Hand-over after the hospital visit

The operating department loses nurses to fetching sterile trays and consumables from the store. They want a self-driving delivery robot with a locked cabinet that runs between store and theatres. We expect to build 200 a year. Works cost should stay under €12,000.

What it carries
- 200 kg, either all on the bottom or spread evenly over three levels
- at least 170 litres, including their trays of 300 x 400 mm
- only staff who identify themselves may open it, and each item must be logged. It stays locked when the power fails, but a key holder can still get in.

Where it runs
- Parked beds leave a gap of 600 mm in the corridors. We promised 50 mm of air on each side, so it can be 500 mm wide at most.
- It must turn right round in a lift car 1.1 m wide.
- Staff want to see over it: 1,450 mm high at most.
- 140 kg at most when empty, for the tail lift of our service van
- ramps of 1 in 12 and sills of 10 mm, fully loaded; at least 1 m/s on the level

Duty
- An eight-hour shift on one charge, on the move for about a third of it. It then charges by itself at our existing dock, whose two sprung shoes stand 85 and 107 mm above the floor and reach out 25 mm.

Safety
- It shares corridors with patients and passes open stairs. It must stop short of both, and stop if it touches someone. Stop functions to performance level d of ISO 13849-1.
- It must not tip if somebody leans on it: 150 N sideways at any height, empty.
- One person must be able to push a dead robot out of the way.

Cleaning
- Wiped daily with disinfectant, inside and out. One litre spilt in the cabinet must not reach anything electrical.

## Design

## What the loaded ramp asks for

I estimate 115 kg empty, so 315 kg or 3,090 N loaded. On 1 in 12 the slope takes 257 N and rolling (0.02) 62 N: 319 N steady. Starting at 0.5 m/s² adds 158 N, which makes 476 N. The tyres must grip that with 200 kg aboard, and the empty robot must still stand on all its wheels.

## Main choices

| Question | Taken | Weighed | Why it loses |
|---|---|---|---|
| Turning | two driven wheels at mid-length, four casters | steered axle | can't turn on the spot in the lift |
| Grip | each drive wheel shares a rocker with a front caster | sprung drive wheels, all casters on the chassis | tyre load stays as the empty robot allows: at three quarters of its weight, 846 N, the ramp start needs a friction of 0.56 |
| Gearboxes | right-angle | in line | motor, brake and encoder alone are 150 long; from arm to robot's middle there are 116 |
| Door | in the side | in the rear | a reach of 548 instead of 412, and shut off at the dock |
| Scanner | one, at the front | a second at the rear | cost; reversing is held to 0.1 m/s instead |

## Grip that grows with the cargo

The rocker's pivot lies 130 ahead of the axle and 140 behind the front caster's wheel, so the tyre takes 140/270 of the pivot's load. That alone is too little when empty. A coil-over damper therefore presses each wheel down: 11 mm of preload x 46 N/mm = 506 N, on a lever of 92, is 46.5 Nm. The two add about 450 N at the tyres.

| Estimated load, N | Front casters | Tyres | Rear casters |
|---|---|---|---|
| Empty | 110 | 840 | 180 |
| With 200 kg | 640 | 1,400 | 1,060 |

The loaded ramp start now needs 476/1,400 = 0.34, a little more as weight moves back. More preload would lift the empty robot's front casters on a ramp.

The rocker swings 5° each way, 11 mm at the wheel, between rubber buffers.

## Two drives in half a metre

The gearboxes reach 108 inward from the arms and leave 16 between them; the motors lie forward.

| Axis | Needs | Has |
|---|---|---|
| Wheel, loaded ramp | 319 N x 0.075 / 2 = 12 Nm; 18 to start | 0.8 Nm x 20 x 0.88 = 14 rated, 31 peak |
| Wheel, 10 mm sill from rest | rear casters 1,060 x 0.75 = 795 N: 30 Nm | 31 peak |
| Brake, loaded ramp | 257 N x 0.075 / 2 = 9.6 Nm | 1 Nm x 20 = 20 |
| Latch bolt | about 5 N of friction from the gasket | 50 N |

Each axle runs in two 6204 bearings in its arm, so the gearbox carries no wheel load. With 700 N at the tyre, 36 outside the outer bearing, the 20 mm axle sees 32 MPa.

## A cabinet for weight and spills

Four steel posts carry an 8 mm aluminium floor. Steel would add about 6 kg, above the wheels and partly on the rear casters, where the ballast named below mustn't go either. On it stands a welded stainless liner, 412 x 548 x 840 inside: 189 litres. One gasketed lid covers both floor hatches, and every other opening lies above the doorway's sill. A litre stands about 8 mm deep round the lid, and the sill is 47 high.

Shelves lie on angles. Across the doorway the angle is a loose bar in two hooks, so with shelves and bars out the whole 318 x 708 opening is free. With a third of the cargo on a level, the bar bears 327 N over 340: 14 Nm on 202 mm³, or 69 MPa. All 200 kg on the floor puts 981 N on each 78 wide strip beside the hatches, over 325 between posts: 40 Nm on 820 mm³, or 49 MPa.

## Locked without power

The door turns on two pins at its rear edge; a stay in a slotted track ends its swing at 110°. A spring throws the bolt as the door shuts, and the latch then deadlocks it. A motor draws it after a card or fingerprint check; a key behind the head draws it by cable. A code reader logs each item.

## People, stairs and a dead robot

A safety controller reads the scanner, two bumper edges, two stair sensors, four drop sensors and two stop buttons. The stair beams meet the floor 570 ahead of the front casters. Loaded on the level, the brakes give 2 x 20 / 0.075 = 533 N, or 1.7 m/s²; from 1.18 m/s that is 0.41 m, plus 0.06 for 50 ms of delay.

Backward at 0.1 m/s the stop takes 8 mm, within the bumper's 13. The two edges meet at mid-length; round ends and corners alone they would leave 576 bare on each side. A key in the right side, above the edge, frees both brakes by cable.

## Making 200 a year

| Pieces | Material | Process, and what it asks |
|---|---|---|
| Large covers | ABS | vacuum-formed: draft, round edges, routed openings. Injection moulds this big wouldn't pay |
| Side panel, door skin, rear cover | ABS | routed from sheet; the rear bent hot |
| Sonar cups (7), screw pockets (4) | ABS | injection-moulded: small tools, 1,400 and 800 a year |
| Chassis, ribs, hangers | steel S235 | laser-cut, welded, powder-coated |
| Cabinet floor | aluminium 6061 | laser-cut, tapped in a jig |
| Arms, clevises | aluminium 6061 | milled; one shape serves both sides |
| Axles, pivot pins | steel C45 | turned |
| Tyres | natural rubber | cured onto turned aluminium hubs |
| Liner, shelves, rails | stainless 304 | laser-cut and folded, or sawn; liner and rails welded |
| Door frame | aluminium 6063 tube | mitred, welded |
| Tower spine | aluminium 5052 | laser-cut, folded |

Bought: motors, gearboxes, casters, dampers, battery, servo drive, safety controller, computer, sensors, latch and display.

## Leads, assembly and service

Motor leads run up through the chassis and flex as the rockers swing. All the skirt's leads part at one blind-mate plug. The tower's plugs are reached through a hatch in the cabinet's front wall.

Running gear goes onto the chassis first, then battery and electrics, base cover, and the cabinet, built aside. Scanner and skirt follow from below, then hatch lid, door frame, covers and tower. Shelves come next, and the door's liner and skin last.

For service the robot is raised on four steel pads and eight screws release the skirt. The battery lifts out through the cabinet floor.

## Check against the brief

| Target | Verdict |
|---|---|
| 200 kg | met by calculation for spread loads; load test due |
| 170 litres, 300 x 400 trays | met: 189 litres; 318 wide doorway, 412 deep |
| Identified access, logged items | provided; software to be tested |
| Locked without power, key entry | met |
| 500 wide | met: 481 over the bumpers |
| Turn in 1.1 m | met: sweeps 0.86 m |
| 1,450 high | met: 1,304 |
| 140 kg | to be weighed: 115 by estimate, or 135 with the ballast named below. The touch sensing still to come on tower and cabinet must fit into the 5 kg left |
| 1 m/s | met: 1.18 |
| 1 in 12 loaded | 12.7 of 14 Nm with the ballast, under a tenth to spare on estimates: motor heat on the longest ramp to be worked out, grip to be tested |
| 10 mm sill | to be tested. It should cross rolling; from rest, torque and grip are at their limit, so it must back off for a run-up, still to be programmed |
| Eight hours | to be tested: 1,024 Wh allows 128 W on average |
| Existing dock | contacts match: at 85 and 107, 10 inside the bumper's face; docking to be tested |
| Stop for people | to be tested on the level. Missed down a ramp at full speed: 0.95 m with the ballast, and the scanner's field ends at 0.9. The speed limit below is needed here too |
| Stop for stairs | met by calculation straight ahead on the level: 0.47 of 0.57 m, or 0.50 with the ballast. Turning beside a stair is to be tested. Missed down a ramp at full speed: 0.85 m, or 0.95 with the ballast. The safety controller must hold it to 0.8 m/s there, which takes 0.45 m with the ballast, and needs a slope sensor for it. That sensor is to be worked out: the limit is needed from about 1 in 40, and a start at 0.5 m/s² hides a slope of 1 in 20 from a plain tilt switch |
| Stop on touch | missed above the bumpers: tower and cabinet need touch sensing too, to be worked out within 500 wide. All round the base to be tested, also while turning, and above all at mid-length, where for 330 only the skirt's wall backs the edges. Missed at full speed ahead: the stop takes 0.47 m, the edge gives 13 mm. How the scanner slows it to 0.1 m/s before any touch, which also holds down a ramp with the ballast, is to be worked out |
| Level d | to be assessed |
| 150 N sideways | missed at the top: 1,128 N x 0.15 / 1.3 = 130 N. The last 9 mm a side would add only 8 N. The base needs 20 kg of steel ballast, set low: 1,324 N x 0.15 / 1.3 = 153 N. That isn't yet shown to be enough: casters turned inward stand up to 25 nearer the middle, and the sprung rockers let the body lean. Track and ballast are to be worked out with both, then confirmed by a push on the weighed robot. Near the rockers' pivots it spares the rear casters at a sill, but room for its 2.5 litres is still to be found among motors and leads; the loaded ramp then takes 12.7 of the 14 Nm |
| Pushable when dead | to be tested |
| Disinfectant, one litre | wiping and hatch seal to be tested. A spill from a shelf can run behind the service lid, onto computer and plugs: that lid needs a gasket, which isn't in the model yet |
| €12,000 | not costed; one scanner, formed covers and shared left and right parts serve it |

Still open: braked hard with cargo only on the front shelves, the body nods by an estimated 4°, close to its buffers, and the rear casters lift 31 mm. Firmer damping must be worked out before release.

The model below still lacks the ballast, the touch sensing on tower and cabinet, and the slope sensor with its speed limit. The last two also need a safety controller with more inputs, as all sixteen are taken. All three keep people from harm, so it can't be released without them. The slowing before a touch and the service lid's gasket are still to come too, and are needed as much.

design.py (build123d, millimetres) builds the pieces and their assembly, and ends with product, the parts list, where each made piece names the folder of its shop programs. Its other words: bodies: what moves as one, the first standing still; joins: how the copies of a body hold; joints: a tree, each at 0 in the pose drawn; after: joints that move first; holds_by: the pair that keeps a setting, or hand, or load; stops: copies that meet at the end of a range; loops: pins that close a linkage; couples: gears, screws, belts and cables; rolls: how it runs on the floor; springs: their two ends; cables: drawn only; order: each copy with the way it comes from, and how far; show: about six seconds of the product at work; along: threaded on before the wire is fixed; carries: the load of its use; yearly: how many are made in a year; spec: the ratings, loads, sizes and flows of such a product; drives: what moves each axis; tools: tool points with their payload; unit: two parts of one bought reducer or screw. Part 1 of 5:

FILE: design.py
"""Hospital delivery robot: a two-wheel base, a locked cabinet with a side door, and a front tower with the head.

The front is -y and the robot's left is +x. Covers, chassis and liner share the robot's datum: on the floor, under the axle's middle.
"""
import functools
import math

from build123d import *


UP = (Align.CENTER, Align.CENTER, Align.MIN)
DOWN = (Align.CENTER, Align.CENTER, Align.MAX)
SIDES = (1, -1)
CLEAR = {3: 3.4, 4: 4.5, 5: 5.5, 6: 6.6, 8: 9, 10: 11}  # clearance holes
FLOAT = 7  # holes for the M5 screws that join a weldment or a bonded stud: they float by 1 each way
PITCH = {3: 0.5, 4: 0.7, 5: 0.8, 6: 1, 8: 1.25, 10: 1.5}

# Covers
WALL, DRAFT, SEAM, BOND = 3, 1.5, 1, 0.15
HALF, BASE_END, BASE_R = 230, 390, 102
BELLY_Z, SKIRT_TOP = 28, 140
SEAM_LINE = [(-400, 108), (-130, 125), (140, 130), (400, 130)]  # y, z: an arc through the first three, then level
WAIST = 16  # how far the waist stands in from the skirt
SONAR, SONAR_PITCH, CAPSULE = (54, 32), 24, 16
SONAR_Y, SONAR_Z, FRONT_SONAR_Z = 181, 99, 88
REAR_SONAR_X = 92
KEY_Y, KEY_Z, KEY_D, KEY_FLATS = 255, 95, 19, 16
BRAKE_KEY_Y, BRAKE_KEY_Z, BRAKE_KEY_WAY = 105, 85, 22  # the key that frees the brakes without power goes in through the right side, above the bumper
DROP_SENSORS, DROP_D = [(s * x, y) for x, y in ((208, 225), (85, 362)) for s in SIDES], 12  # they look down through the belly, outside the rear casters and behind them
STAIR_AT, STAIR_HOLE, STAIR_DIP, STAIR_TOE = (150, -305), 25, 27, 22
BUMPER_Z, BUMPER, BUMPER_END = 53, (13, 25), 1  # the two bumpers meet at mid-length
STRIP_Z, STRIP_H, STRIP_FROM = 186, 20, 87
BUMPER_LEAD_X, BUMPER_LEAD_D, STRIP_LEAD_Y, STRIP_LEAD_D = 25, 12, 100, 5  # holes for their leads
LIDAR_Y, LIDAR_D, LIDAR_HOLE = -266, 70, 76
WEDGE_PLUG_AT, WEDGE_PLUG_D, WEDGE_TOE, WEDGE_DRAFT = (90, -195.5, 193), 6, 41, 3  # a black cap in each wall of the wedge
FLARE_Z, TRAY_TOP = 266, 281
POCKET_Y, POCKET_W, POCKET_WALL, POCKET_POST_L = (-112, 190), 40, 2, 25
LIFT_PAD, LIFT_SPIGOT, LIFT_HOLE = (16, 3.5), (9, 1.9), 9.4  # the robot is lifted by a steel pad in each pocket's ceiling
TOWER_FRONT, TOWER_SEAM, TOWER_BACK = -330, -145, -95
TOWER_BOTTOM, HEAD_TOP, HEAD_R, CHIN_R, CHIN_RAKE = 223, 1304, 46, 40, 5
SCREEN_AT, SCREEN_LEAN, SCREEN = (0, -243, 1210), 39, (236, 146)
FINGER_AT, FINGER = (178, -46), (22, 28)  # across and up the screen's plane
POD_Z, POD, POD_FRONT = 1114, (128, 24), -335
LENSES = [(-22, 11), (-9, 6), (2, 11), (28, 11)]  # x, diameter
SPEAKER_Y, SPEAKER_Z, SPEAKER_PITCH, SPEAKER_HOLE = -264, 766, 11, 4
SPEAKER_X, SPEAKER_TOE = 220.5, 5.3  # the wall's inside there, and how far it is turned forward
SPEAKER_ROWS = (3, 4, 5, 6, 7, 6, 7, 6, 7, 6, 5, 4, 3)
FRAME, FRAME_Z, FRAME_R = (416, 850), 668, 66
PANEL, PANEL_Z, PANEL_R, PANEL_FRONT = (314, 712), 690, 38, -363
WINDOW, WINDOW_R, WINDOW_AT, WINDOW_BAR = (84, 62), 14, (79, 985), -16
RING_Z, RING_OUT, RING_IN = 724, 75, 50
DOOR_Y, DOOR_Z = (-93, 286), (284, 1085.5)
GRIP_W, GRIP_H = 92, 15
REAR_SEAM, REAR, REAR_R = 290, 379, 60  # the door swings 2 clear of the rear cover
ROOF_SEAM, ROOF_TOP, ROOF_R = 1087.5, 1162, 55
STOP_D, HEAD_STOP_Z, ROOF_STOP_Y = 22.3, 1256, 280  # stop buttons, well inside the bumpers
FAN, FAN_AT, FAN_PITCH, VENT_D = 60, (-120, 1197), 50, 4.763
RELEASE_AT = (50, FAN_AT[1])  # the key that opens the door without power
RESET_AT, RESET_D = (-45, FAN_AT[1]), 16  # the button that ends a stop
DOCK, DOCK_R, DOCK_FLANGE, DOCK_Z = (96, 44), 8, (104, 52, 12), 96  # charging contacts

# Chassis and running gear
PLATE, CHASSIS_Z = 7.94, 126
CHASSIS_TOP = CHASSIS_Z + PLATE
CHASSIS, CHASSIS_R, NOSE_NOTCH, WHEEL_NOTCH = (380, 710), 40, (102, -262), (163.5, 68)  # the rockers' tips and the wheels rise into the notches
RIB_X, RIB_T, RIB_H, RIB_L, RIB_TAB_Y, RIB_TAB = 110, 6.35, 30, 470, 185, 40
POSTS, POST_D, POST_L = [(s * x, y) for x, y in ((90, -110), (160, 215)) for s in SIDES], 30, 140
CARRIER_T, CARRIER_Z, CARRIER_IN, CARRIER_END, CARRIER_HOLE = 3.04, (33, 65), 6.1, 165, 8  # a steel hoop backs each bumper round its end, so far inside the skirt's outline
FOOT_T, FOOT_W, FOOT_HEEL, SKIRT_POST_L, SKIRT_POST_IN, SKIRT_HOLE = 5, 30, 15, 90, 52, 19  # its four feet are screwed to the chassis' standoffs, with no plastic in the joint
CARRIER_POSTS = [((s * x, y), s * turn) for x, y, turn in ((HALF - SKIRT_POST_IN, -185, -90), (55, SKIRT_POST_IN - BASE_END, 180)) for s in SIDES]  # the front hoop's, and how each foot is turned
SKIRT_POSTS, FOOT_Z = [(t * x, t * y) for t in SIDES for (x, y), _ in CARRIER_POSTS], CHASSIS_Z - SKIRT_POST_L - FOOT_T
PLUG_BODY, PLUG_NOSE, SOCKET_H, SKIRT_PLUG_Y = (90, 36, 54), (70, 20, 14), 40, 296  # all of the skirt's leads part at one plug as it is lowered
PLUG_SCREWS, SOCKET_SCREWS = ([(s * x, SKIRT_PLUG_Y) for s in SIDES] for x in (35, 54))
LOCK_T, LOCK_R, LOCK_W, LOCK_X, LOCK_TIP, LOCK_SCREW = 3.04, 4, 40, (168, 220), 14, (178, 12)  # the brake lock hangs on the chassis, and stays there
LOOM_X, LOOM_CLIP, WALL_CLIP_Y, WALL_CLIP_Z, BELLY_CLIPS = 218.5, (14, 8), 60, 44, [(150, -112), (120, 155), (120, 203)]
COVER_POSTS, COVER_POST_L = [(s * x, y) for x, y in ((40, -190), (120, 342)) for s in SIDES], 67
NOSE_POSTS, NOSE_POST_L, NOSE_HOLE = [(s * 181, -130) for s in SIDES], 25, 8  # under the two screws in the deck
FRONT_WAY, REAR_WAY, CABLE_HOLE = (72, -208), (140, 88), 26  # grommets for the cables
CABLE_HOLES = [(s * x, y) for x, y in (FRONT_WAY, REAR_WAY) for s in SIDES]
WAIST_Z = CHASSIS_TOP + COVER_POST_L + WALL
CASTERS, CASTER_D, CASTER_H = [(s * 152, -295) for s in SIDES], 75, 100  # on the rockers
REAR_CASTERS, REAR_CASTER_D = [(s * 143, 290) for s in SIDES], 100  # on the chassis
CASTER_W, CASTER_TRAIL, CASTER_TOP, CASTER_HOLES, CASTER_PLATE = 30, 25, (85, 100), (60, 80), 4
WHEEL_D, TYRE_W, RIM_D = 150, 40, 122
AXLE_Z = WHEEL_D / 2
# Each swing arm is a rocker, with the drive wheel behind its pivot and a front caster ahead of it, so the tyres' load grows with the cargo.
# A preloaded spring on each damper presses the wheel down as well, and leaves the empty robot standing on all four casters.
# The pivots are the body's front support; in a hard stop the dampers keep it off the buffers.
ARM_X, ARM_W, ARM_L, ARM_BOSS, ARM_BEAM, ARM_NECK, ARM_END, ARM_TAIL, SWING = 116, 46, 130, 68, 50, 60, 225, (58, 26), 5
BEAM_T, BEAM_FROM, BEAM_FLARE, BEAM_SCREW_Y = 9.53, -158, (-205, -240), (-170, -212)
DAMPER_FOOT, DAMPER_HEAD, DAMPER_D, DAMPER_STROKE = (46, 59), (146, 108), 16, 20  # y and z of its eyes, on the arm's tail and under the chassis
SPRING_D, SPRING_WIRE, SPRING_FREE, SPRING_FITTED, SPRING_RATE = 27, 4.5, 74, 63, 46  # the coil round each damper, its rate in N/mm
SHOULDER, SHOULDER_M, SHOULDER_HEAD, SHOULDER_SOCKET = (10, 10, 13), 8, (16, 7), (5, 4.2)  # ISO 7379: diameter, length and thread's length; thread; head; socket
DAMPER_THREAD, HANGER_T, HANGER_W, HANGER_TAB = 15, 9.53, 24, 20
ARM_MID = ARM_X + ARM_W / 2
BEARING, BEARING_GAP = (20, 47, 14), 10  # 6204
PILOT_D, PILOT_H, FLANGE, FLANGE_PCD = 50, 5, 60, 70  # the 60 mm servo flange
WHEEL_AT = ARM_W + 6  # along the axle from the arm's inner face
HUB_L, CAP_T, STUB_D, STUB_END, RATIO = 24, 3, 14, -30, 20
KEYS = {"wheel": (6, 20, 3.5, WHEEL_AT + HUB_L / 2), "stub": (5, 25, 3, STUB_END / 2)}  # DIN 6885 A: width, length, depth in the shaft, place
GEARBOX_L, MOTOR_AT, MOTOR_FROM, MOTOR_L, BRAKE_L, ENCODER_L = 108, -78, 50, 95, 35, 20
PIVOT_D, BUSH_D, BUSH_FLANGE, BUSH_L = 16, 20, 2, 20
CLEVIS_L, CHEEK, CLEVIS_GAP, CLEVIS_PITCH = 40, 13, ARM_W + 2 * BUSH_FLANGE + 0.4, 28
CLEVIS_SCREWS = [(s * (CLEVIS_GAP + CHEEK) / 2, t * CLEVIS_PITCH / 2) for s in SIDES for t in SIDES]
CLEVIS_DROP, SET_SCREW_X, DOWEL, DOWEL_X = 17, (CLEVIS_GAP + CHEEK) / 2, (6, 16), 18
DOWEL_SLIP, DOWEL_SLOT = DOWEL[0] + 0.03, (8, 10)  # length and depth: the clevis takes one dowel in a hole and the other in a slot, so their distance is free
BUFFER = (25, 8)

# Electrics in the base
BATTERY, BATTERY_Y, BATTERY_PLUG, BATTERY_PLUG_AT = (210, 230, 125), 192, (50, 36, 12), (60, -90)  # the ribs stand close on both sides of it
STRAP_T, STRAP_W, STRAP_FOOT, STRAP_PLAY, PAD_FREE, PAD_FITTED = 1.52, 40, 19, 0.5, 3, 2
DECK_T, DECK, DECK_Y, DECK_POST_L = 1.9, (200, 126), -26, 45
DRIVE, DRIVE_HOLES = (140, 100, 36), (126, 80)  # under the deck
DECK_POSTS = [(s * 88, DECK_Y + t * 24) for t in SIDES for s in SIDES]
DECK_Z = CHASSIS_TOP + DECK_POST_L
BOARD, BOARD_HOLES, BOARD_X, BOARD_T, BOARD_POST = (94, 124), (84, 96), 49, 1.6, 8
LAMP_BOARD, LAMP_HOLES, LAMP_DROP = (110, 140), (98, 128), 18
# Where the plugs stand on each board
POWER_PLUGS = {"supply": (26, 53), "key": (2, 53), "safety": (-24, 54), "drive": (-29, -54), "scanner": (-13, -54), "computer": (3, -54), "tower": (19, -55),
               "left brake": (-39, -34), "right brake": (-39, -22), "control": (-38, 0)}
SONAR_PLUGS = [(-29, -55), (-16, -55), (29, 55), (-40, -28), (-40, 28), (15, 55), (-26, 55)]
CONTROL_PLUGS = {"power": (38, 0), "drive": (28, -55), "tower": (14, -55), "battery": (39, 28), "strip": (-40, 0)}
LAMP_PLUGS = {"left speaker": 36, "latch": 24, "supply": 12, "signals": -3, "display": -17, "fan": -26, "right speaker": -36}  # along the lower edge
CONTACTOR_AT, FUSE_AT, EAR_PITCH = (-137, 150), (137, 150), 70
SAFETY, SAFETY_AT, SAFETY_PITCH = (44, 84, 60), (-137, DECK_Y), 100
LIDAR_POST_L, LIDAR_PCD, LIDAR_WAY = 20, 86, 102  # the scanner comes out downward, on its plate
LIDAR_PLATE, LIDAR_PLATE_R, LIDAR_PLATE_T, LIDAR_PLATE_HOLES = (130, 100), 25, 6.35, (116, 40)

# Cabinet
FLOOR_T, FLOOR_Z, FLOOR_Y = 7.94, CHASSIS_TOP + POST_L, (-232, 372)
FLOOR_TOP, POCKET_Z = FLOOR_Z + FLOOR_T, FLOOR_Z - POCKET_POST_L - POCKET_WALL
LINER_T, LINER_X, LINER_Y = 1.21, (-215, 200), (-206, 344)  # outside; 412 x 548 x 840 inside, 190 litres
DOOR_WALL_T = 2.28  # it carries latch and hinge
DOOR_WALL_X = LINER_X[1] - DOOR_WALL_T
STUD_SHORT, STUD_LONG = 12, 30
TIE_T, SHIM, UPRIGHT_SLIDE = 3.04, 1.6, 3  # shims take up the welded liner's height, and the rear uprights slide to its length
TIE_Z = ROOF_TOP - WALL - STUD_LONG - TIE_T
ROOF_SCREWS = [(s * 130, y) for y in (-40, 240) for s in SIDES]
HATCH_W, HATCH_Y, HATCH_R = 296, [(-92, 41), (55, 322)], 4  # in the floor: over boards, drive and safety controller; over battery, fuses and contactor
LID_W, LID_Y, LID_R, LID_T, LID_EDGE = 354, (-114, 341), 4, 3.04, 10  # one lid closes both
HATCH_FOAM, HATCH_WASHER, HATCH_SEAL = 2.4, (12, 6.4, 1.6), (10, 5.2, 1)  # the lid squeezes its gasket down to the washers; a bonded seal lies under each screw's head
SERVICE, SERVICE_Z, SERVICE_LID, SERVICE_T = (276, 200), 500, (304, 244), 1.52  # in the liner's front wall, behind the computer and the tower's plugs
SERVICE_SCREWS = [(x, SERVICE_Z + s * (SERVICE[1] + SERVICE_LID[1]) / 4) for s in SIDES for x in (-130, 0, 130)]
OPENING_Y, OPENING_Z, OPENING_R = (-64, 254), (330, 1038), 12
GASKET_W, GASKET_T, GASKET_WALL, GASKET_OFF = 10, 7.5, 0.6, 8
SHELF, SHELF_Y, SHELF_Z, SHELF_T, SHELF_LIP = (408, 271), (-67, 205.5), (565, 845), 1.52, 20  # two to a level, so that they pass the doorway
SHELF_RAIL, SHELF_RAIL_T, SHELF_RAIL_L = 20, 2, 536
BAR_Y, BAR_PLAY, HOOK_Y, HOOK_T = (-85.5, 275.5), 1.5, (-75, 265), 4.76  # across the doorway the rail is a loose bar in two hooks, which comes out with its shelves
PROFILE = (40, 20)
UPRIGHTS = [(s * x, y) for x, y in ((172, LINER_Y[0] - 10), (140, LINER_Y[1] + 10)) for s in SIDES]
WALL_SCREW_Z = (400, 680, 960)
SIDE_SCREWS = [(y, z) for y in (-50, 240) for z in WALL_SCREW_Z]
TUBE, TUBE_WALL, DOOR_FRAME_Y, DOOR_FRAME_Z, DOOR_LINER_T = 20, 2, (-88, 278), (306, 1062), 0.76
TAPE_W, TAPE_T = 19, 1.1  # the door's skin is bonded to its frame by foam tape
TUBE_X = HALF - WALL - TAPE_T - TUBE / 2
HINGE, HINGE_D, DOOR_SWING = (221, 274), 6, 110
LEAF_W, LEAF_T, LEAF_L, LEAF_TAIL, LEAF_SCREWS = TUBE, 20, 74, 6, (20, 66)
HINGE_PLAY, HINGE_JOURNAL_L = 1.5, 8
HINGE_BODY = DOOR_FRAME_Z[0] - LEAF_T - FLOOR_TOP
BRACKET, BRACKET_Z, BRACKET_SCREWS = (26, 44, 18), DOOR_FRAME_Z[1] + LEAF_T + HINGE_PLAY + HINGE_BODY, (-14, 14)
STAY_ARM, STAY_L, STAY_W, STAY_T, STAY_PIN, STAY_WASHER = 120, 230, 16, 6.35, 8, 1.6
STAY_PIVOT, STAY_Z = (TUBE_X, HINGE[1] - STAY_ARM), DOOR_FRAME_Z[1] + STAY_WASHER
TRACK_W, TRACK_Y, TRACK_Z, TRACK_TABS, TRACK_TAB = 26, (-91, 142), STAY_Z + STAY_T + STAY_WASHER, (-60, 115), 20
TRACK_X = LINER_X[1] + TRACK_W / 2
LATCH_Z, LATCH_Y, LATCH_STROKE, BOLT_D, BOLT_THROW, BOLT_BEVEL = sum(DOOR_FRAME_Z) / 2, -122, 12, 8, 8, (7, 9)
STRIKE, STRIKE_LIP, STRIKE_D, STRIKE_OFF, STRIKE_SCREWS, BOLT_WAY = (TUBE, 60, 3), (4.4, 3), 9.5, -0.75, [(-2, s * 20) for s in SIDES], 13
BOLT_X = TUBE_X + STRIKE_OFF - (STRIKE_D - BOLT_D) / 2 + 0.1  # the gasket presses the strike's inner side onto the bolt
SPINE_T, SPINE_W, SPINE_Z = 1.9, 290, (340, 1040)
SPINE_Y = TOWER_FRONT + WALL + STUD_LONG
SPINE_STUDS = [(s * 110, z) for z in (380, 620, 900) for s in SIDES]
PANEL_STUDS = [(s * 120, z) for z in (450, 690, 930) for s in SIDES]
COMPUTER, COMPUTER_Z, COMPUTER_HOLES = (180, 130, 50), SERVICE_Z, (196, 100)
TOWER_PLUG, TOWER_PLUG_X = (26, 60, 30), 124
DISPLAY, DISPLAY_FOAM, DISPLAY_FOAM_FREE, VESA = (262, 172, 22), 2, 3, 75
CLINCH, CLIP_GROOVE, AXLE_GROOVE_D, PIN_GROOVE_D = {3: 4.2, 4: 5.4, 5: 6.4}, 1.3, 19, 15.2  # holes for clinch nuts; DIN 471 grooves
LOOM_GAP, LOOM_HALF = 22, 208
LAP_X, LAP_Y, LAP_Z = 226.55, (-165, -134), (300, 1230)  # strips behind the seam between tower cover and tower back


def lean(height, angle=DRAFT):
    return height * math.tan(math.radians(angle))


def grid(size, at=(0, 0)):
    """The four corners of a hole pattern."""
    return [(at[0] + s * size[0] / 2, at[1] + t * size[1] / 2) for s in SIDES for t in SIDES]


def ring_of(diameter, count, start=0):
    return [(diameter / 2 * math.cos(a), diameter / 2 * math.sin(a)) for a in (math.radians(start + 360 * k / count) for k in range(count))]


def facing(origin, normal, across=None):
    """A plane at origin whose z is normal."""
    return Plane(origin, x_dir=across or ((0, 1, 0) if abs(normal[0]) > 0.5 else (1, 0, 0)), z_dir=normal)


def on_skirt(way, along, z):
    """The skirt's outer face on the side that looks toward way, with z outward and x level."""
    out = Vector(*way, 0)
    across = Vector(0, 0, 1).cross(out)
    at = out * ((HALF if way[0] else BASE_END) - lean(SKIRT_TOP - z)) + Vector(along * abs(way[1]), along * abs(way[0]), z)
    return Plane(at, x_dir=across, z_dir=out - Vector(0, 0, lean(1)))


SONARS = [((0, -1), 0, FRONT_SONAR_Z), *[((s, 0), t * SONAR_Y, SONAR_Z) for s in SIDES for t in (-1, 1)], *[((0, 1), s * REAR_SONAR_X, SONAR_Z) for s in SIDES]]
WEDGE_PLUGS = [facing((s * WEDGE_PLUG_AT[0], *WEDGE_PLUG_AT[1:]), (s, -lean(1, WEDGE_TOE), lean(1, WEDGE_DRAFT)), (s * lean(1, WEDGE_TOE), 1, 0)) for s in SIDES]
SCREEN_PLANE = Plane(SCREEN_AT, x_dir=(1, 0, 0), z_dir=(0, -math.cos(math.radians(SCREEN_LEAN)), math.sin(math.radians(SCREEN_LEAN))))
FINGER_PLANE = Plane(SCREEN_PLANE.from_local_coords((*FINGER_AT, -11)), x_dir=(1, 0, 0), z_dir=SCREEN_PLANE.z_dir)
SPEAKER_HOLES = [(SPEAKER_Y + (k - (n - 1) / 2) * SPEAKER_PITCH, SPEAKER_Z + (row - 6) * SPEAKER_PITCH / 2) for row, n in enumerate(SPEAKER_ROWS) for k in range(n)]


# ---------------------------------------------------------------- covers
# Each vacuum-formed cover is its outer body less the same body drawn one wall further in (inset), which is also its tool.

def hollow(body):
    return body(0) - body(WALL)


def below_seam(lift=0):
    """Side view of all that lies under the seam between skirt and base cover."""
    line = [(y, z + lift) for y, z in SEAM_LINE]
    with BuildSketch() as sketch:
        with BuildLine():
            ThreePointArc(*line[:3])
            Polyline(line[2], line[3], (line[3][0], 0), (line[0][0], 0), line[0])
        make_face()
    return sketch.sketch


@functools.cache
def skirt_body(inset):
    with BuildPart() as body:
        with BuildSketch(Plane.XY.offset(SKIRT_TOP)):
            RectangleRounded(2 * (HALF - inset), 2 * (BASE_END - inset), BASE_R - inset)
        extrude(amount=BELLY_Z + inset - SKIRT_TOP, taper=DRAFT)
        fillet(body.faces().sort_by(Axis.Z)[0].edges(), 6 - inset)
    return body.part


def belly_openings():
    """Wheel and caster openings in the skirt's floor."""
    with BuildSketch() as sketch:
        RectangleRounded(428, 176, 20)
        for places, radius in (([(x, y + 2.5) for x, y in CASTERS], 68), (REAR_CASTERS, 77)):  # a front caster swings back as it sinks
            with Locations(*places):
                Circle(radius)
    return sketch.sketch


def key_hole():
    """The double-D cut-out 19 x 16 that keeps a key barrel from turning."""
    with BuildSketch() as sketch:
        Circle(KEY_D / 2 + 0.2)
        Rectangle(KEY_FLATS + 0.4, 2 * KEY_D, mode=Mode.INTERSECT)
        fillet(sketch.vertices(), 3.3)
    return sketch.sketch


def skirt_windows():
    """(way, along, z, outline) of each window in the skirt's wall."""
    with BuildSketch() as sonar:
        SlotOverall(SONAR[0] + 0.4, SONAR[1] + 0.4)
    with BuildSketch() as dock:
        RectangleRounded(DOCK[0] + 0.4, DOCK[1] + 0.4, DOCK_R + 0.2)
    with BuildSketch() as lead:
        Circle(BUMPER_LEAD_D / 2)
    with BuildSketch() as key_way:
        Circle(BRAKE_KEY_WAY / 2)
    return [*[(*place, sonar.sketch) for place in SONARS], ((0, 1), 0, DOCK_Z, dock.sketch), ((1, 0), KEY_Y, KEY_Z, key_hole()), ((-1, 0), BRAKE_KEY_Y, BRAKE_KEY_Z, key_way.sketch),
            *[((0, s), BUMPER_LEAD_X, BUMPER_Z, lead.sketch) for s in SIDES]]


def square_to(way, along, z):
    """The upright plane through a place on the skirt."""
    wall = on_skirt(way, along, z)
    return Plane(wall.origin, x_dir=wall.x_dir, z_dir=(*way, 0))


BELLY_HOLES = {SKIRT_HOLE: SKIRT_POSTS, DROP_D: DROP_SENSORS, CLEAR[4]: PLUG_SCREWS}


def make_skirt():
    shell, seam, openings, windows = hollow(skirt_body), below_seam(), belly_openings(), skirt_windows()
    with BuildPart() as skirt:
        add(shell)
        extrude(Plane.YZ * seam, amount=HALF + 10, both=True, mode=Mode.INTERSECT)
        extrude(openings, amount=BELLY_Z + 2 * WALL, mode=Mode.SUBTRACT)
        for *place, outline in windows:
            extrude(square_to(*place) * outline, amount=2 * WALL, both=True, mode=Mode.SUBTRACT)
        for d, places in BELLY_HOLES.items():
            with Locations(*[(x, y, BELLY_Z) for x, y in places]):
                Cylinder(d / 2, 3 * WALL, mode=Mode.SUBTRACT)
    return skirt.part


# The base cover's level lines, from its rim up: the share of the way from the rim to the mound round the scanner, the share
# from there to the wedge behind it, a further inset, and the heights at the nose and along the sides.
COVER_ROWS = [(0, 0, -0.9, 98, 98), (0, 0, 0, 120, 128), (0, 0, 0.6, 130, 145), (0.05, 0, 0.6, 132, 152), (0.2, 0, 0.4, 137, 158),
              (0.6, 0, 0, 149, 162), (0.88, 0, 0, 160, 165), (1, 0, 0, 171, 169), (1, 0.5, 0.3, 173, 173), (1, 1, 0.5, 175, 178),
              (1, 1, 0.9, 190, 190), (1, 1, 1.2, WAIST_Z - 7, WAIST_Z - 7), (1, 1, 3, WAIST_Z - 2, WAIST_Z - 2),
              (1, 1, 8, WAIST_Z - 0.1, WAIST_Z - 0.1), (1, 1, 12, WAIST_Z, WAIST_Z)]


def half_plan(corners, radii, count=60):
    """Points along the left half of a plan: count of them up to the axle, and as many behind it."""
    with BuildLine() as line:
        FilletPolyline(*corners, radius=radii)
    wire = line.wire()
    axle = wire.param_at_point((corners[-2][0], 0, 0))
    return [wire @ (axle * k / count) for k in range(count)] + [wire @ (axle + (1 - axle) * k / count) for k in range(count + 1)]


def blended(lines):
    """Twice as many level lines, with the corners between them cut."""
    cut = [[p + (q - p) * share for p, q in zip(a, b)] for a, b in zip(lines, lines[1:]) for share in (0.25, 0.75)]
    return [lines[0], *cut[1:-1], lines[-1]]


def tangents(line):
    return [Vector(1, 0, 0), *[(b - a).normalized() for a, b in zip(line, line[2:])], Vector(-1, 0, 0)]


@functools.cache
def cover_lines():
    side, end = HALF - WAIST, BASE_END - WAIST
    rim = half_plan([(0, -BASE_END), (HALF, -BASE_END), (HALF, BASE_END), (0, BASE_END)], BASE_R)
    mound = half_plan([(0, -316), (26, -316), (side, -55), (side, end), (0, end)], [42, 90, BASE_R - WAIST])
    wedge = half_plan([(0, -238), (54, -238), (side, -55), (side, end), (0, end)], [90, 90, BASE_R - WAIST])
    rise = [min((p.Y + BASE_END) / 260, 1) for p in rim]
    lines = []
    for share, back, inset, nose, flank in COVER_ROWS:
        plan = [r + (m + (w - m) * back - r) * share for r, m, w in zip(rim, mound, wedge)]
        lines.append([p + Vector(-t.Y * inset, t.X * inset, nose + (flank - nose) * f * (2 - f)) for p, t, f in zip(plan, tangents(plan), rise)])
    return blended(blended(lines))


@functools.cache
def cover_body(inset):
    """Deck, scanner mound, wedge and waist as one flowing surface through the level lines."""
    outer = cover_lines()
    lines = [[p - t.cross(b - a).normalized() * inset for p, t, a, b in zip(line, tangents(line), below, above)]
             for below, line, above in zip([outer[0], *outer], outer, [*outer[1:], outer[-1]])]
    for end, z in ((0, COVER_ROWS[0][3]), (-1, WAIST_Z - inset)):
        lines[end] = [Vector(p.X, p.Y, z) for p in lines[end]]
    left = Face.make_surface_from_array_of_points(lines, tol=0.08, min_deg=3, max_deg=3)
    flanks = [left, left.mirror(Plane.YZ)]
    ends = [Face(Wire([flank.edges().sort_by(Axis.Z)[end] for flank in flanks])) for end in (0, -1)]
    return Solid(Shell(flanks + ends)).fix()


def waist_opening(front, rear):
    """Opening for posts, battery and boards where base cover and under tray meet."""
    with BuildSketch() as sketch:
        Polygon((112, front), (178, -50), (178, rear), (-178, rear), (-178, -50), (-112, front), align=None)
        fillet(sketch.vertices(), 20)
    return sketch.sketch


COVER_OPENING, TRAY_OPENING = (-140, 331), (-130, 352)


def make_base_cover():
    shell, seam, opening = hollow(cover_body), below_seam(SEAM), waist_opening(*COVER_OPENING)
    with BuildPart() as cover:
        add(shell)
        extrude(Plane.YZ * seam, amount=HALF + 10, both=True, mode=Mode.SUBTRACT)
        with BuildSketch(Plane.XY.offset(SKIRT_TOP)):
            add(opening)
            with Locations((0, LIDAR_Y)):
                Circle(LIDAR_HOLE / 2)
            with Locations(*NOSE_POSTS):
                Circle(NOSE_HOLE / 2)
            with Locations(*COVER_POSTS):
                Circle(CLEAR[4] / 2)
        extrude(amount=100, mode=Mode.SUBTRACT)
        with Locations(facing((WAIST - HALF, STRIP_LEAD_Y, STRIP_Z), (1, 0, 0))):
            Cylinder(STRIP_LEAD_D / 2, 4 * WALL, mode=Mode.SUBTRACT)
        with Locations(*WEDGE_PLUGS):
            Cylinder(WEDGE_PLUG_D / 2, 4 * WALL, mode=Mode.SUBTRACT)
    return cover.part


TRAY_Z = WAIST_Z + 0.5


@functools.cache
def tray_body(inset):
    """The flare from the waist out to the cabinet."""
    rows = [(TRAY_Z, HALF - WAIST, TOWER_SEAM + 4, BASE_END - WAIST, BASE_R - WAIST),
            (FLARE_Z, HALF - 0.5, TOWER_SEAM + 1.5, REAR - 0.5, REAR_R), (TRAY_TOP + 20, HALF + 0.5, TOWER_SEAM + 0.3, REAR + 0.5, REAR_R + 1)]
    with BuildPart() as body:
        for z, half, front, rear, radius in rows:
            with BuildSketch(Plane.XY.offset(z)) as section:
                with Locations((0, (front + rear) / 2)):
                    Rectangle(2 * (half - inset), rear - front - 2 * inset)
                fillet(section.vertices().group_by(Axis.Y)[-1], radius - inset)
                fillet(section.vertices().group_by(Axis.Y)[0], 8 - inset)
        loft(ruled=True)
        split(bisect_by=Plane.XY.offset(TRAY_Z + inset))
        fillet(body.faces().sort_by(Axis.Z)[0].edges(), 5 - inset)
    return body.part


POCKET_BACK, POCKET_SCREW_X, POCKET_DEEP = 202.5, 214, 60  # the notch's back


def pocket_notch():
    """Side view of the notch for a screw pocket, about the pocket's middle."""
    half, top = POCKET_W / 2 + POCKET_WALL + 0.15, POCKET_Z + POCKET_WALL + 0.15
    with BuildSketch() as sketch:
        Polygon((half, top), (-half, top), (-half - lean(POCKET_DEEP, 1), top - POCKET_DEEP), (half + lean(POCKET_DEEP, 1), top - POCKET_DEEP), align=None)
        fillet(sketch.vertices(), 5.1)
    return sketch.sketch


def make_under_tray():
    shell, opening, notch = hollow(tray_body), waist_opening(*TRAY_OPENING), pocket_notch()
    with BuildPart() as tray:
        add(shell)
        split(bisect_by=Plane.XY.offset(TRAY_TOP), keep=Keep.BOTTOM)
        extrude(opening, amount=FLARE_Z, mode=Mode.SUBTRACT)
        with Locations((0, TOWER_SEAM, FLOOR_Z - LOOM_GAP)):  # the floor plate and the looms pass over the front wall
            Box(2 * LOOM_HALF, 30, 60, align=UP, mode=Mode.SUBTRACT)
        for side in SIDES:
            for y in POCKET_Y:
                extrude(Plane.YZ.offset(side * POCKET_BACK) * Pos(y, 0) * notch, amount=side * 40, mode=Mode.SUBTRACT)
    return tray.part


def pocket_body(inset):
    """The back wall meets sides and ceiling with a round of half the wall inside, and one wall more outside."""
    with BuildPart() as body:
        with BuildSketch(Plane.XY.offset(POCKET_WALL - inset)):
            with Locations((POCKET_BACK + 0.95 + inset - POCKET_SCREW_X, 0)):
                Rectangle(40, POCKET_W + 2 * (POCKET_WALL - inset), align=(Align.MIN, Align.CENTER))
        extrude(amount=-POCKET_DEEP, taper=-1)
        fillet(body.faces().sort_by(Axis.Z)[-1].edges().filter_by(Axis.X), 5 - inset)
        fillet(body.faces().sort_by(Axis.X)[0].edges().sort_by(Axis.Z)[1:], 1.5 * POCKET_WALL - inset)
    return body.part


def behind_flare(top):
    """All that lies within the under tray's flare, about a screw pocket."""
    low, flare = TRAY_Z + 1 - POCKET_Z, (WAIST - 0.5) / (FLARE_Z - TRAY_Z)
    rim = [(HALF - WAIST - POCKET_SCREW_X + (z + POCKET_Z - TRAY_Z) * flare, z) for z in (low, top)]
    with BuildPart() as room:
        with BuildSketch(Plane.XZ):
            Polygon((-60, low), *rim, (-60, top), align=None)
        extrude(amount=60, both=True)
    return room.part


def make_screw_pocket():
    """Sits in a notch of the under tray, its rim flush with the flare; x is outward, and the ceiling's underside is z = 0."""
    shell, room = pocket_body(0) - pocket_body(POCKET_WALL), behind_flare(10)
    with BuildPart() as pocket:
        add(shell)
        add(room, mode=Mode.INTERSECT)
        Cylinder(LIFT_HOLE / 2, 10, mode=Mode.SUBTRACT)
    return pocket.part


HOOD_Z = WAIST_Z + 3


@functools.cache
def hood_body(inset):
    """The chin over the scanner."""
    with BuildPart() as body:
        with BuildSketch(Plane.XY.offset(HOOD_Z + 40)) as plan:
            Polygon((0, -378), (228, -130), (228, -80), (-228, -80), (-228, -130), align=None)
            fillet(plan.vertices().sort_by(Axis.Y)[0], 85)
            fillet(plan.vertices().group_by(Axis.Y)[-1], 35)
            fillet(plan.vertices().filter_by_position(Axis.Y, -131, -129), 35)
            if inset:
                offset(amount=-inset / math.cos(math.radians(28)))
        extrude(amount=inset - 40, taper=28)
        fillet(body.faces().sort_by(Axis.Z)[0].edges(), 8 - inset)
    return body.part


CHIN = Plane((0, TOWER_SEAM, TOWER_BOTTOM), x_dir=(1, 0, 0), z_dir=(0, lean(1, CHIN_RAKE), 1))  # the tower's underside
STAIR_HOLES = [Plane((s * STAIR_AT[0], STAIR_AT[1], TOWER_BOTTOM + lean(TOWER_SEAM - STAIR_AT[1], CHIN_RAKE)), x_dir=CHIN.x_dir, z_dir=CHIN.z_dir) for s in SIDES]


def make_scanner_hood():
    shell = hollow(hood_body)
    with BuildPart() as hood:
        add(shell)
        split(bisect_by=CHIN, keep=Keep.BOTTOM)
        split(bisect_by=Plane.XZ.offset(-TOWER_SEAM))
    return hood.part


CROWN = Axis((0, 750, -500), (0, math.cos(math.radians(28)), math.sin(math.radians(28))))  # the head is crowned about it


def over_head(outline, corner, inset):
    """All that lies above the head's crowned top, from its side view."""
    with BuildPart() as room:
        with BuildSketch(Plane.YZ) as view:
            Polygon(*outline, (outline[-1][0], 1400), (outline[0][0], 1400), align=None)
            if corner:
                fillet(view.vertices().sort_by_distance((*outline[1], 0))[0], corner)
            if inset:
                offset(amount=inset, kind=Kind.INTERSECTION)
        revolve(view.sketch, CROWN, 20)
    return room.part.rotate(CROWN, -10)


def flank_edges(body, low, high):
    flanks = [f for f in body.faces() if abs(f.center().X) > HALF - 15 and f.bounding_box().size.Z > 500]
    return [e for f in flanks for e in f.edges() if low < e.bounding_box().min.Z and e.bounding_box().max.Z < high]


TOWER_FLANK = [(HALF + 0.4, TOWER_SEAM + 20), (226.3, -230), (216, TOWER_FRONT)]  # plan of the tower's side, an arc


def recess(plane, size, radius, slope, inset):
    """A dish with a flat floor on plane, and sides that spread by slope."""
    spread = lean(inset, 45 - slope / 2)
    with BuildPart() as dish:
        with BuildSketch(plane.offset(-inset)):
            RectangleRounded(size[0] + 2 * spread, size[1] + 2 * spread, radius + spread)
        extrude(amount=26, taper=-slope)
        fillet(dish.faces().sort_by(Axis(plane.origin, plane.z_dir))[0].edges(), 3 + inset)
    return dish.part


@functools.cache
def tower_body(inset):
    dishes = [recess(SCREEN_PLANE, (SCREEN[0] + 22, SCREEN[1] + 12), 12, 55, inset), recess(FINGER_PLANE, (29, 58), 8, 40, inset)]
    head = over_head([(-380, 1058), (-183, HEAD_TOP - 2), (-100, HEAD_TOP + 1)], 50, inset)
    with BuildPart() as body:
        with BuildSketch(Plane.XY.offset(TOWER_BOTTOM - 20)):
            with BuildLine():
                flank = ThreePointArc(*TOWER_FLANK)
                mirror(flank, Plane.YZ)
                for x, y in TOWER_FLANK[::2]:
                    Line((x, y), (-x, y))
            make_face()
            if inset:
                offset(amount=-inset, kind=Kind.INTERSECTION)
        extrude(amount=1150)
        add(head, mode=Mode.SUBTRACT)
        split(bisect_by=CHIN.offset(inset))
        fillet(flank_edges(body.part, 1050, 1400), HEAD_R - inset)
        fillet(flank_edges(body.part, 0, 300), CHIN_R - inset)
        fillet(body.faces().sort_by(Axis.Y)[0].edges(), 8 - inset)
        for dish in dishes:
            add(dish, mode=Mode.SUBTRACT)
            fillet(body.edges(Select.NEW), 6 - inset)
    return body.part


def tower_windows():
    """Seen from the front: the camera pod's window, and behind the panel those for the code reader and the lamp's cable."""
    with BuildSketch() as sketch:
        with Locations((0, POD_Z)):
            SlotOverall(POD[0] + 0.2, POD[1] + 0.2)
        with Locations(WINDOW_AT):
            RectangleRounded(84, 66, 8)
        with Locations((0, RING_Z - 120)):
            RectangleRounded(80, 40, 8)
    return sketch.sketch


def head_windows():
    """Square to the screen: its window, and the fingerprint reader's."""
    with BuildSketch() as sketch:
        RectangleRounded(*SCREEN, 2.5)
        with Locations(FINGER_AT):
            RectangleRounded(FINGER[0] + 0.4, FINGER[1] + 0.4, 2.7)
    return sketch.sketch


def make_tower_cover():
    shell, front, head = hollow(tower_body), tower_windows(), head_windows()
    with BuildPart() as tower:
        add(shell)
        split(bisect_by=Plane.XZ.offset(-TOWER_SEAM))
        extrude(SCREEN_PLANE.offset(-14) * head, amount=30, mode=Mode.SUBTRACT)
        with BuildSketch(Plane.XZ.offset(300)):
            add(front)
            with Locations(*PANEL_STUDS):
                Circle(CLEAR[5] / 2)
        extrude(amount=40, mode=Mode.SUBTRACT)
        with BuildSketch(Plane.YZ):  # speaker holes
            with Locations(*SPEAKER_HOLES):
                Circle(SPEAKER_HOLE / 2)
        extrude(amount=HALF, both=True, mode=Mode.SUBTRACT)
        with Locations(*STAIR_HOLES):
            Cylinder(STAIR_HOLE / 2, 3 * WALL, mode=Mode.SUBTRACT)
    return tower.part


@functools.cache
def tower_back_body(inset):
    head = over_head([(-180, HEAD_TOP + 2.8), (-60, HEAD_TOP - 9.2)], 0, inset)
    wide, narrow = HALF - 0.1 + lean(20), HALF - 0.1 - lean(TOWER_BACK - TOWER_SEAM)
    with BuildPart() as body:
        with BuildSketch(Plane.XY.offset(TOWER_BOTTOM)):
            Polygon(*[(s * (x - inset), y) for s, x, y in ((1, wide, TOWER_SEAM - 20), (1, narrow, TOWER_BACK - inset), (-1, narrow, TOWER_BACK - inset), (-1, wide, TOWER_SEAM - 20))], align=None)
        extrude(amount=1150)
        add(head, mode=Mode.SUBTRACT)
        split(bisect_by=Plane((0, TOWER_SEAM, TOWER_BOTTOM + 10 + inset), z_dir=(0, -lean(1, 3), 1)))
        fillet(flank_edges(body.part, 1050, 1400) + flank_edges(body.part, 0, 300), HEAD_R - inset)
        fillet(body.faces().sort_by(Axis.Y)[-1].edges(), 9 - inset)
    return body.part


FAN_HOLES = [(FAN_AT[0] + x, FAN_AT[1] + z) for d, n in ((20, 6), (36, 12), (52, 16)) for x, z in ring_of(d, n, 11)]
VENT_HOLES = [(-x, z) for x, z in FAN_HOLES]


def cabinet_way():
    """The window in the tower's back that the cabinet passes through."""
    with BuildSketch() as sketch:
        with Locations((0, ROOF_TOP - 9)):
            RectangleRounded(2 * 223, 1000, 46, align=(Align.CENTER, Align.MAX))
    return sketch.sketch


def make_tower_back():
    shell, way, lock = hollow(tower_back_body), cabinet_way(), key_hole()
    with BuildPart() as back:
        add(shell)
        split(bisect_by=Plane.XZ.offset(-TOWER_SEAM - BOND), keep=Keep.BOTTOM)
        split(bisect_by=Plane.XY.offset(FLOOR_TOP + 0.5))
        with BuildSketch(Plane.XZ.offset(-TOWER_BACK + 20)):
            add(way)
            with Locations((0, HEAD_STOP_Z)):
                Circle(STOP_D / 2)
            with Locations(RELEASE_AT):
                add(lock)
            with Locations(RESET_AT):
                Circle(RESET_D / 2 + 0.1)
            with Locations(*FAN_HOLES, *VENT_HOLES):
                Circle(VENT_D / 2)
            with Locations(*grid((FAN_PITCH, FAN_PITCH), FAN_AT)):
                Circle(CLEAR[4] / 2)
        extrude(amount=-30, mode=Mode.SUBTRACT)
    return back.part


def make_seam_strip():
    """Bonded inside the tower cover's rim; the tower back slides over it and is bonded to it. x and y are the robot's y and z."""
    with BuildPart() as lap:
        with BuildSketch():
            with Locations((LAP_Y[0], LAP_Z[0])):
                RectangleRounded(LAP_Y[1] - LAP_Y[0], LAP_Z[1] - LAP_Z[0], 3, align=Align.MIN)
        extrude(amount=WALL)
    return lap.part


FRAME_ROWS = [(-0.4, -0.03), (0, 0), (0.36, 0.06), (0.66, 0.21), (0.85, 0.44), (0.96, 0.72), (1, 1)]  # shares of the way forward, and of the way in


@functools.cache
def frame_body(inset):
    """The silver frame: a cushion that swells from its rim on the tower to the panel's edge."""
    depth = TOWER_FRONT - PANEL_FRONT
    with BuildPart() as body:
        for rise, share in FRAME_ROWS:
            with BuildSketch(Plane.XZ.offset(-TOWER_FRONT + (depth - inset) * rise)):
                width, height, radius, middle = (a + (b - a) * share for a, b in zip((FRAME[0] - 2 * inset, FRAME[1] - 2 * inset, FRAME_R - inset, FRAME_Z), (PANEL[0] + 10, PANEL[1] + 10, PANEL_R + 5, PANEL_Z)))
                with Locations((0, middle)):
                    RectangleRounded(width, height, radius)
        loft()
    return body.part


def panel_outline(gap=0):
    with BuildSketch() as sketch:
        with Locations((0, PANEL_Z)):
            RectangleRounded(PANEL[0] + 2 * gap, PANEL[1] + 2 * gap, PANEL_R + gap)
    return sketch.sketch


def make_silver_frame():
    shell, window = hollow(frame_body), panel_outline(0.2)
    with BuildPart() as frame:
        add(shell)
        split(bisect_by=Plane.XZ.offset(BOND - TOWER_FRONT))
        extrude(Plane.XZ * window, amount=400, mode=Mode.SUBTRACT)
    return frame.part


PANEL_PLANE = Plane.XZ.offset(-PANEL_FRONT - WALL)  # the panel's back; x and y are the robot's x and z
PANE_PLAY, RING_T, LIGHT_HOLE, RING_HOLES = 0.2, 2, 8, ring_of((RING_OUT + RING_IN) / 2, 12)


def bezel_seat():
    with BuildSketch() as sketch:
        with Locations(WINDOW_AT):
            RectangleRounded(WINDOW[0] + 2 * PANE_PLAY, WINDOW[1] + 2 * PANE_PLAY, WINDOW_R + PANE_PLAY)
    return sketch.sketch


def make_front_panel():
    outline, seat = panel_outline(), bezel_seat()
    with BuildPart() as panel:
        extrude(outline, amount=WALL)
        with BuildSketch():
            add(seat)
            with Locations(*[(x, RING_Z + z) for x, z in RING_HOLES]):  # light passes from the lamp board to the ring
                Circle(LIGHT_HOLE / 2)
        extrude(amount=WALL, mode=Mode.SUBTRACT)
        with BuildSketch(Plane.XY.offset(WALL)):
            with Locations((0, RING_Z)):
                Circle(RING_OUT / 2 + PANE_PLAY)
                Circle(RING_IN / 2 - PANE_PLAY, mode=Mode.SUBTRACT)
        extrude(amount=-RING_T, mode=Mode.SUBTRACT)
    return panel.part


def make_ring_lens():
    with BuildPart() as lens:
        with BuildSketch():
            Circle(RING_OUT / 2)
            Circle(RING_IN / 2, mode=Mode.SUBTRACT)
        extrude(amount=RING_T)
    return lens.part


def window_panes(gap=0):
    """The code reader's two panes, either side of the bezel's bar: narrow, wide."""
    with BuildSketch() as sketch:
        RectangleRounded(WINDOW[0] - 5 - 2 * gap, WINDOW[1] - 5 - 2 * gap, WINDOW_R - 2.5 - gap)
        with Locations((WINDOW_BAR, 0)):
            Rectangle(5 + 2 * gap, WINDOW[1], mode=Mode.SUBTRACT)
    return sketch.faces().sort_by(Axis.X)


def make_window_bezel():
    panes = window_panes()
    with BuildPart() as bezel:
        with BuildSketch():
            RectangleRounded(*WINDOW, WINDOW_R)
            add(panes, mode=Mode.SUBTRACT)
        extrude(amount=WALL)
    return bezel.part


def pane(which):
    outline = window_panes(PANE_PLAY)[which]
    with BuildPart() as part:
        extrude(outline, amount=WALL, dir=(0, 0, 1))
    return part.part


def make_lamp_pane():
    return pane(0)


def make_reader_pane():
    return pane(1)


POD_L, POD_R, CAMERA = 26, 3, (108, 17.6, 26)


def make_camera_pod():
    """Its face is z = 0; the camera goes in from behind."""
    with BuildPart() as pod:
        with BuildSketch():
            SlotOverall(*POD)
        extrude(amount=-POD_L)
        fillet(pod.faces().sort_by(Axis.Z)[-1].edges(), POD_R)
        with BuildSketch(Plane.XY.offset(-WALL)):
            SlotOverall(CAMERA[0] + 0.4, CAMERA[1] + 0.4)
        extrude(amount=-POD_L, mode=Mode.SUBTRACT)
        for x, d in LENSES:
            with Locations((x, 0)):
                Cylinder(d / 2, 3 * WALL, mode=Mode.SUBTRACT)
    return pod.part


@functools.cache
def roof_body(inset):
    low = ROOF_SEAM - 20
    with BuildPart() as body:
        with BuildSketch(Plane.XY.offset(low)):
            front = TOWER_BACK - REAR_R - 10
            with Locations((0, (front + REAR + lean(20)) / 2)):
                RectangleRounded(2 * (HALF + lean(20) - inset), REAR + lean(20) - front - 2 * inset, REAR_R + 1 - inset)
        extrude(amount=ROOF_TOP - inset - low, taper=DRAFT)
        fillet(body.faces().sort_by(Axis.Z)[-1].edges(), ROOF_R - inset)
    return body.part

def make_roof():
    shell = hollow(roof_body)
    with BuildPart() as roof:
        add(shell)
        split(bisect_by=Plane.XY.offset(ROOF_SEAM))
        split(bisect_by=Plane.XZ.offset(-TOWER_BACK - SEAM / 2), keep=Keep.BOTTOM)
        with Locations((0, ROOF_STOP_Y, ROOF_TOP)):
            Cylinder(STOP_D / 2, 3 * WALL, mode=Mode.SUBTRACT)
    return roof.part


REAR_Z = (TRAY_TOP + 1.5, ROOF_SEAM - 0.3)


def make_rear_cover():
    with BuildPart() as cover:
        with BuildSketch(Plane.XY.offset(REAR_Z[0])):
            for inset, mode in ((0, Mode.ADD), (WALL, Mode.SUBTRACT)):
                RectangleRounded(2 * (HALF - inset), 2 * (REAR - inset), REAR_R - inset, mode=mode)
        extrude(amount=REAR_Z[1] - REAR_Z[0])
        split(bisect_by=Plane.XZ.offset(-REAR_SEAM), keep=Keep.BOTTOM)
    return cover.part


def side_sheet(grip):
    """x and y are the robot's y and z."""
    with BuildPart() as sheet:
        with BuildSketch() as outline:
            with Locations((DOOR_Y[0], DOOR_Z[0])):
                RectangleRounded(DOOR_Y[1] - DOOR_Y[0], DOOR_Z[1] - DOOR_Z[0], 3, align=Align.MIN)
            if grip:
                with Locations((sum(DOOR_Y) / 2, DOOR_Z[0])):
                    RectangleRounded(GRIP_W, 2 * GRIP_H, 5, mode=Mode.SUBTRACT)
        extrude(amount=WALL)
    return sheet.part


def make_door_skin():
    return side_sheet(grip=True)


def make_side_panel():
    return side_sheet(grip=False)


CUP_WALL, CUP_DEPTH = 2, 5


def make_sonar_cup():
    """Glued behind a window of the skirt, its rim flush at z = 0."""
    with BuildPart() as cup:
        with BuildSketch(Plane.XY.offset(-WALL)):
            SlotOverall(SONAR[0] + 8, SONAR[1] + 8)
        extrude(amount=-CUP_WALL)
        with BuildSketch():
            SlotOverall(*SONAR)
        extrude(amount=-WALL)
        with BuildSketch(Plane.XY.offset(-CUP_DEPTH)):
            SlotOverall(SONAR[0] - 5, SONAR[1] - 5)
        extrude(amount=-CUP_WALL, taper=20)
        with BuildSketch():
            SlotOverall(SONAR[0] - 3, SONAR[1] - 3)
        extrude(amount=-CUP_DEPTH, taper=30, mode=Mode.SUBTRACT)
        with GridLocations(SONAR_PITCH, 0, 2, 1):
            Cylinder(CAPSULE / 2 + 0.1, 20, mode=Mode.SUBTRACT)
    return cup.part


def make_bumper():
    """A switch edge bonded round one half of the skirt."""
    out, back = BUMPER[0], lean(SKIRT_TOP - BUMPER_Z)
    half, end = HALF - back, BASE_END - back
    with BuildPart() as bumper:
        with BuildLine(Plane.XY.offset(BUMPER_Z)) as path:
            FilletPolyline((half, -BUMPER_END), (half, -end), (-half, -end), (-half, -BUMPER_END), radius=BASE_R - back)
        with BuildSketch(Plane((half, -BUMPER_END, BUMPER_Z), x_dir=(1, 0, 0), z_dir=(0, -1, 0))) as section:
            rise = BUMPER[1] / 2
            Polygon((-lean(rise), -rise), (out, -rise), (out, rise), (lean(rise), rise), align=None)
            fillet(section.vertices().group_by(Axis.X)[-1], 7)
        sweep(path=path.line)
    return bumper.part


def make_light_strip():
    """An LED strip bonded round the rear of the waist."""
    with BuildPart() as strip:
        for out, mode in ((3.7, Mode.ADD), (-0.3, Mode.SUBTRACT)):
            with BuildSketch(Plane.XY.offset(STRIP_Z - STRIP_H / 2)):
                RectangleRounded(2 * (HALF - WAIST + out), 2 * (BASE_END - WAIST + out), BASE_R - WAIST + out)
            extrude(amount=STRIP_H, taper=2, mode=mode)
        with BuildSketch(Plane.YZ):
            with Locations((STRIP_FROM, STRIP_Z)):
                RectangleRounded(400, STRIP_H - 0.2, 9, align=(Align.MIN, Align.CENTER))
        extrude(amount=HALF, both=True, mode=Mode.INTERSECT)
    return strip.part


# ---------------------------------------------------------------- chassis and running gear

def strip(points, thickness, radius):
    """Edge view of a folded sheet, from the corners of its middle line and the inner bend radius."""
    with BuildSketch() as sketch:
        with BuildLine():
            FilletPolyline(*points, radius=radius + thickness / 2)
        trace(line_width=thickness)
    return sketch.sketch


def holes_in(holes):
    """Circles for {diameter: places}."""
    with BuildSketch() as sketch:
        for d, places in holes.items():
            with Locations(*places):
                Circle(d / 2)
    return sketch.sketch


def buffer_y(height, way):
    """Where the buffer stands that meets a face, height above the pivot, at the end of the rocker's swing."""
    room = CHASSIS_Z - BUFFER[1] - AXLE_Z - height / math.cos(math.radians(SWING))
    return way * (room / lean(1, SWING) - BUFFER[0] / 2) - ARM_L


BUFFERS = [(s * ARM_MID, y) for s in SIDES for y in (buffer_y(ARM_BOSS / 2, 1), buffer_y(ARM_BEAM / 2 + BEAM_T, -1))]
CASTER_SCREWS, REAR_CASTER_SCREWS = ([p for at in places for p in grid(CASTER_HOLES, at)] for places in (CASTERS, REAR_CASTERS))
PIVOT_SCREWS = [(s * ARM_MID + x, y - ARM_L) for s in SIDES for x, y in CLEVIS_SCREWS]
DOWELS = [(s * ARM_MID + t * DOWEL_X, -ARM_L) for s in SIDES for t in SIDES]  # pressed in flush with the plate's top; they set the wheels' toe
LIDAR_POSTS, LIDAR_PLATE_SCREWS = [(x, LIDAR_Y + y) for x, y in ring_of(LIDAR_PCD, 3, 90)], grid(LIDAR_PLATE_HOLES, (0, LIDAR_Y))
DRIVE_SCREWS = grid(DRIVE_HOLES, (0, DECK_Y))
STRAP_SCREWS = [(0, BATTERY_Y + s * (BATTERY[1] / 2 + STRAP_FOOT - 7)) for s in SIDES]
EAR_SCREWS = [(x, y + s * pitch / 2) for (x, y), pitch in ((CONTACTOR_AT, EAR_PITCH), (FUSE_AT, EAR_PITCH), (SAFETY_AT, SAFETY_PITCH)) for s in SIDES]
LOCK_SCREWS = [(-LOCK_SCREW[0], BRAKE_KEY_Y + s * LOCK_SCREW[1]) for s in SIDES]
CHASSIS_TAPPED = {10: SKIRT_POSTS, 8: REAR_CASTER_SCREWS, 6: PIVOT_SCREWS + BUFFERS, 5: STRAP_SCREWS + EAR_SCREWS + LOCK_SCREWS + SOCKET_SCREWS,
                  4: COVER_POSTS + NOSE_POSTS + LIDAR_PLATE_SCREWS + DRIVE_SCREWS + DECK_POSTS}


def make_chassis_plate():
    holes = holes_in(CHASSIS_TAPPED) + holes_in({DOWEL[0]: DOWELS, CLEAR[8]: POSTS, CABLE_HOLE: CABLE_HOLES, LIDAR_WAY: [(0, LIDAR_Y)]})
    (side, end), (nose_x, nose_y), (wheel_x, wheel_y) = (size / 2 for size in CHASSIS), NOSE_NOTCH, WHEEL_NOTCH
    with BuildPart() as plate:
        with BuildSketch() as outline:
            half = [(nose_x, -end), (nose_x, nose_y), (side, nose_y), (side, -wheel_y), (wheel_x, -wheel_y), (wheel_x, wheel_y), (side, wheel_y), (side, end)]
            Polygon(*half, *[(-x, y) for x, y in half[::-1]], align=None)
            fillet(outline.vertices().filter_by_position(Axis.Y, -end, wheel_y), 6)
            fillet(outline.vertices().group_by(Axis.Y)[-1], CHASSIS_R)
            with GridLocations(2 * RIB_X, 2 * RIB_TAB_Y, 2, 2):
                Rectangle(RIB_T + 0.25, RIB_TAB + 0.25, mode=Mode.SUBTRACT)
            with Locations(*[(s * (ARM_X + HANGER_T / 2), DAMPER_HEAD[0]) for s in SIDES]):
                Rectangle(HANGER_T + 0.25, HANGER_TAB + 0.25, mode=Mode.SUBTRACT)
            add(holes, mode=Mode.SUBTRACT)
        extrude(amount=PLATE)
    return plate.part


def make_chassis_rib():
    """x is the robot's y; it stands on y = 0, with two tabs in the plate."""
    half = [(RIB_L / 2, 0), (RIB_L / 2, 12), (160, RIB_H)]
    with BuildPart() as rib:
        with BuildSketch():
            Polygon(*half, *[(-x, y) for x, y in half[::-1]], align=None)
            with GridLocations(2 * RIB_TAB_Y, 0, 2, 1):
                Rectangle(RIB_TAB, 2 * (PLATE - 0.5))
        extrude(amount=RIB_T)
    return rib.part


def make_damper_hanger():
    """The damper's upper eye is z; its tab stands in the chassis plate, toward +y."""
    drop = CHASSIS_Z - DAMPER_HEAD[1]
    with BuildPart() as hanger:
        with BuildSketch():
            Circle(HANGER_W / 2)
            Rectangle(HANGER_W, drop, align=(Align.CENTER, Align.MIN))
            Rectangle(HANGER_TAB, drop + PLATE - 0.5, align=(Align.CENTER, Align.MIN))
            Circle(SHOULDER_M / 2, mode=Mode.SUBTRACT)
        extrude(amount=HANGER_T)
    return hanger.part


CARRIER_R = BASE_R - CARRIER_IN - CARRIER_T
CARRIER_FOLD = [(s * (HALF - CARRIER_IN - CARRIER_T / 2), y) for s in (-1, 1) for y in (-CARRIER_END, CARRIER_IN + CARRIER_T / 2 - BASE_END)[::-s]]


def make_bumper_carrier():
    """The front hoop; turned round, it serves the rear. The skirt is bonded to it and to its feet."""
    fold = strip(CARRIER_FOLD, CARRIER_T, CARRIER_R)
    with BuildPart() as carrier:
        extrude(Plane.XY.offset(CARRIER_Z[0]) * fold, amount=CARRIER_Z[1] - CARRIER_Z[0], dir=(0, 0, 1))
        with Locations(*[facing((s * BUMPER_LEAD_X, CARRIER_FOLD[1][1], BUMPER_Z), (0, 1, 0)) for s in SIDES]):
            Cylinder(CARRIER_HOLE / 2, 2 * CARRIER_T, mode=Mode.SUBTRACT)
    return carrier.part


FOOT_REACH = SKIRT_POST_IN - CARRIER_IN - CARRIER_T


def make_carrier_foot():
    """Its screw is z; the hoop lies toward +y."""
    with BuildPart() as foot:
        with BuildSketch():
            with Locations((0, -FOOT_HEEL)):
                Rectangle(FOOT_W, FOOT_HEEL + FOOT_REACH, align=(Align.CENTER, Align.MIN))
            Circle(CLEAR[10] / 2, mode=Mode.SUBTRACT)
        extrude(amount=FOOT_T)
    return foot.part


LOCK_FOLD = [(LOCK_X[0], -LOCK_T / 2), (LOCK_X[1] - LOCK_T / 2, -LOCK_T / 2), (LOCK_X[1] - LOCK_T / 2, BRAKE_KEY_Z - LOCK_TIP - CHASSIS_Z)]


def make_lock_bracket():
    """Its foot lies under the chassis at z = 0, and x is outward."""
    fold, barrel = strip(LOCK_FOLD, LOCK_T, LOCK_R), key_hole()
    with BuildPart() as bracket:
        extrude(Plane.XZ * fold, amount=LOCK_W / 2, both=True)
        extrude(facing((LOCK_X[1], 0, BRAKE_KEY_Z - CHASSIS_Z), (1, 0, 0)) * barrel, amount=2 * LOCK_T, both=True, mode=Mode.SUBTRACT)
        with Locations(*[(LOCK_SCREW[0], s * LOCK_SCREW[1]) for s in SIDES]):
            Cylinder(CLEAR[5] / 2, 3 * LOCK_T, mode=Mode.SUBTRACT)
    return bracket.part


def turned(profile):
    """A round piece about z, from its (diameter, z) outline."""
    with BuildPart() as part:
        with BuildSketch(Plane.XZ):
            Polygon(*[(d / 2, z) for d, z in profile], align=None)
        revolve(axis=Axis.Z)
    return part.part


def blind_thread(size, mouth, way, depth):
    """(diameter, z) from the drill's tip out to the mouth of a tapped hole that goes in along way."""
    core, tip = round(size - PITCH[size] + 0.01, 1), mouth + way * (depth + 3 * PITCH[size] + 0.3 * size)
    return [(0, tip), (core, tip - way * 0.3 * core), (core, mouth + way * depth), (size, mouth + way * depth), (size, mouth)]
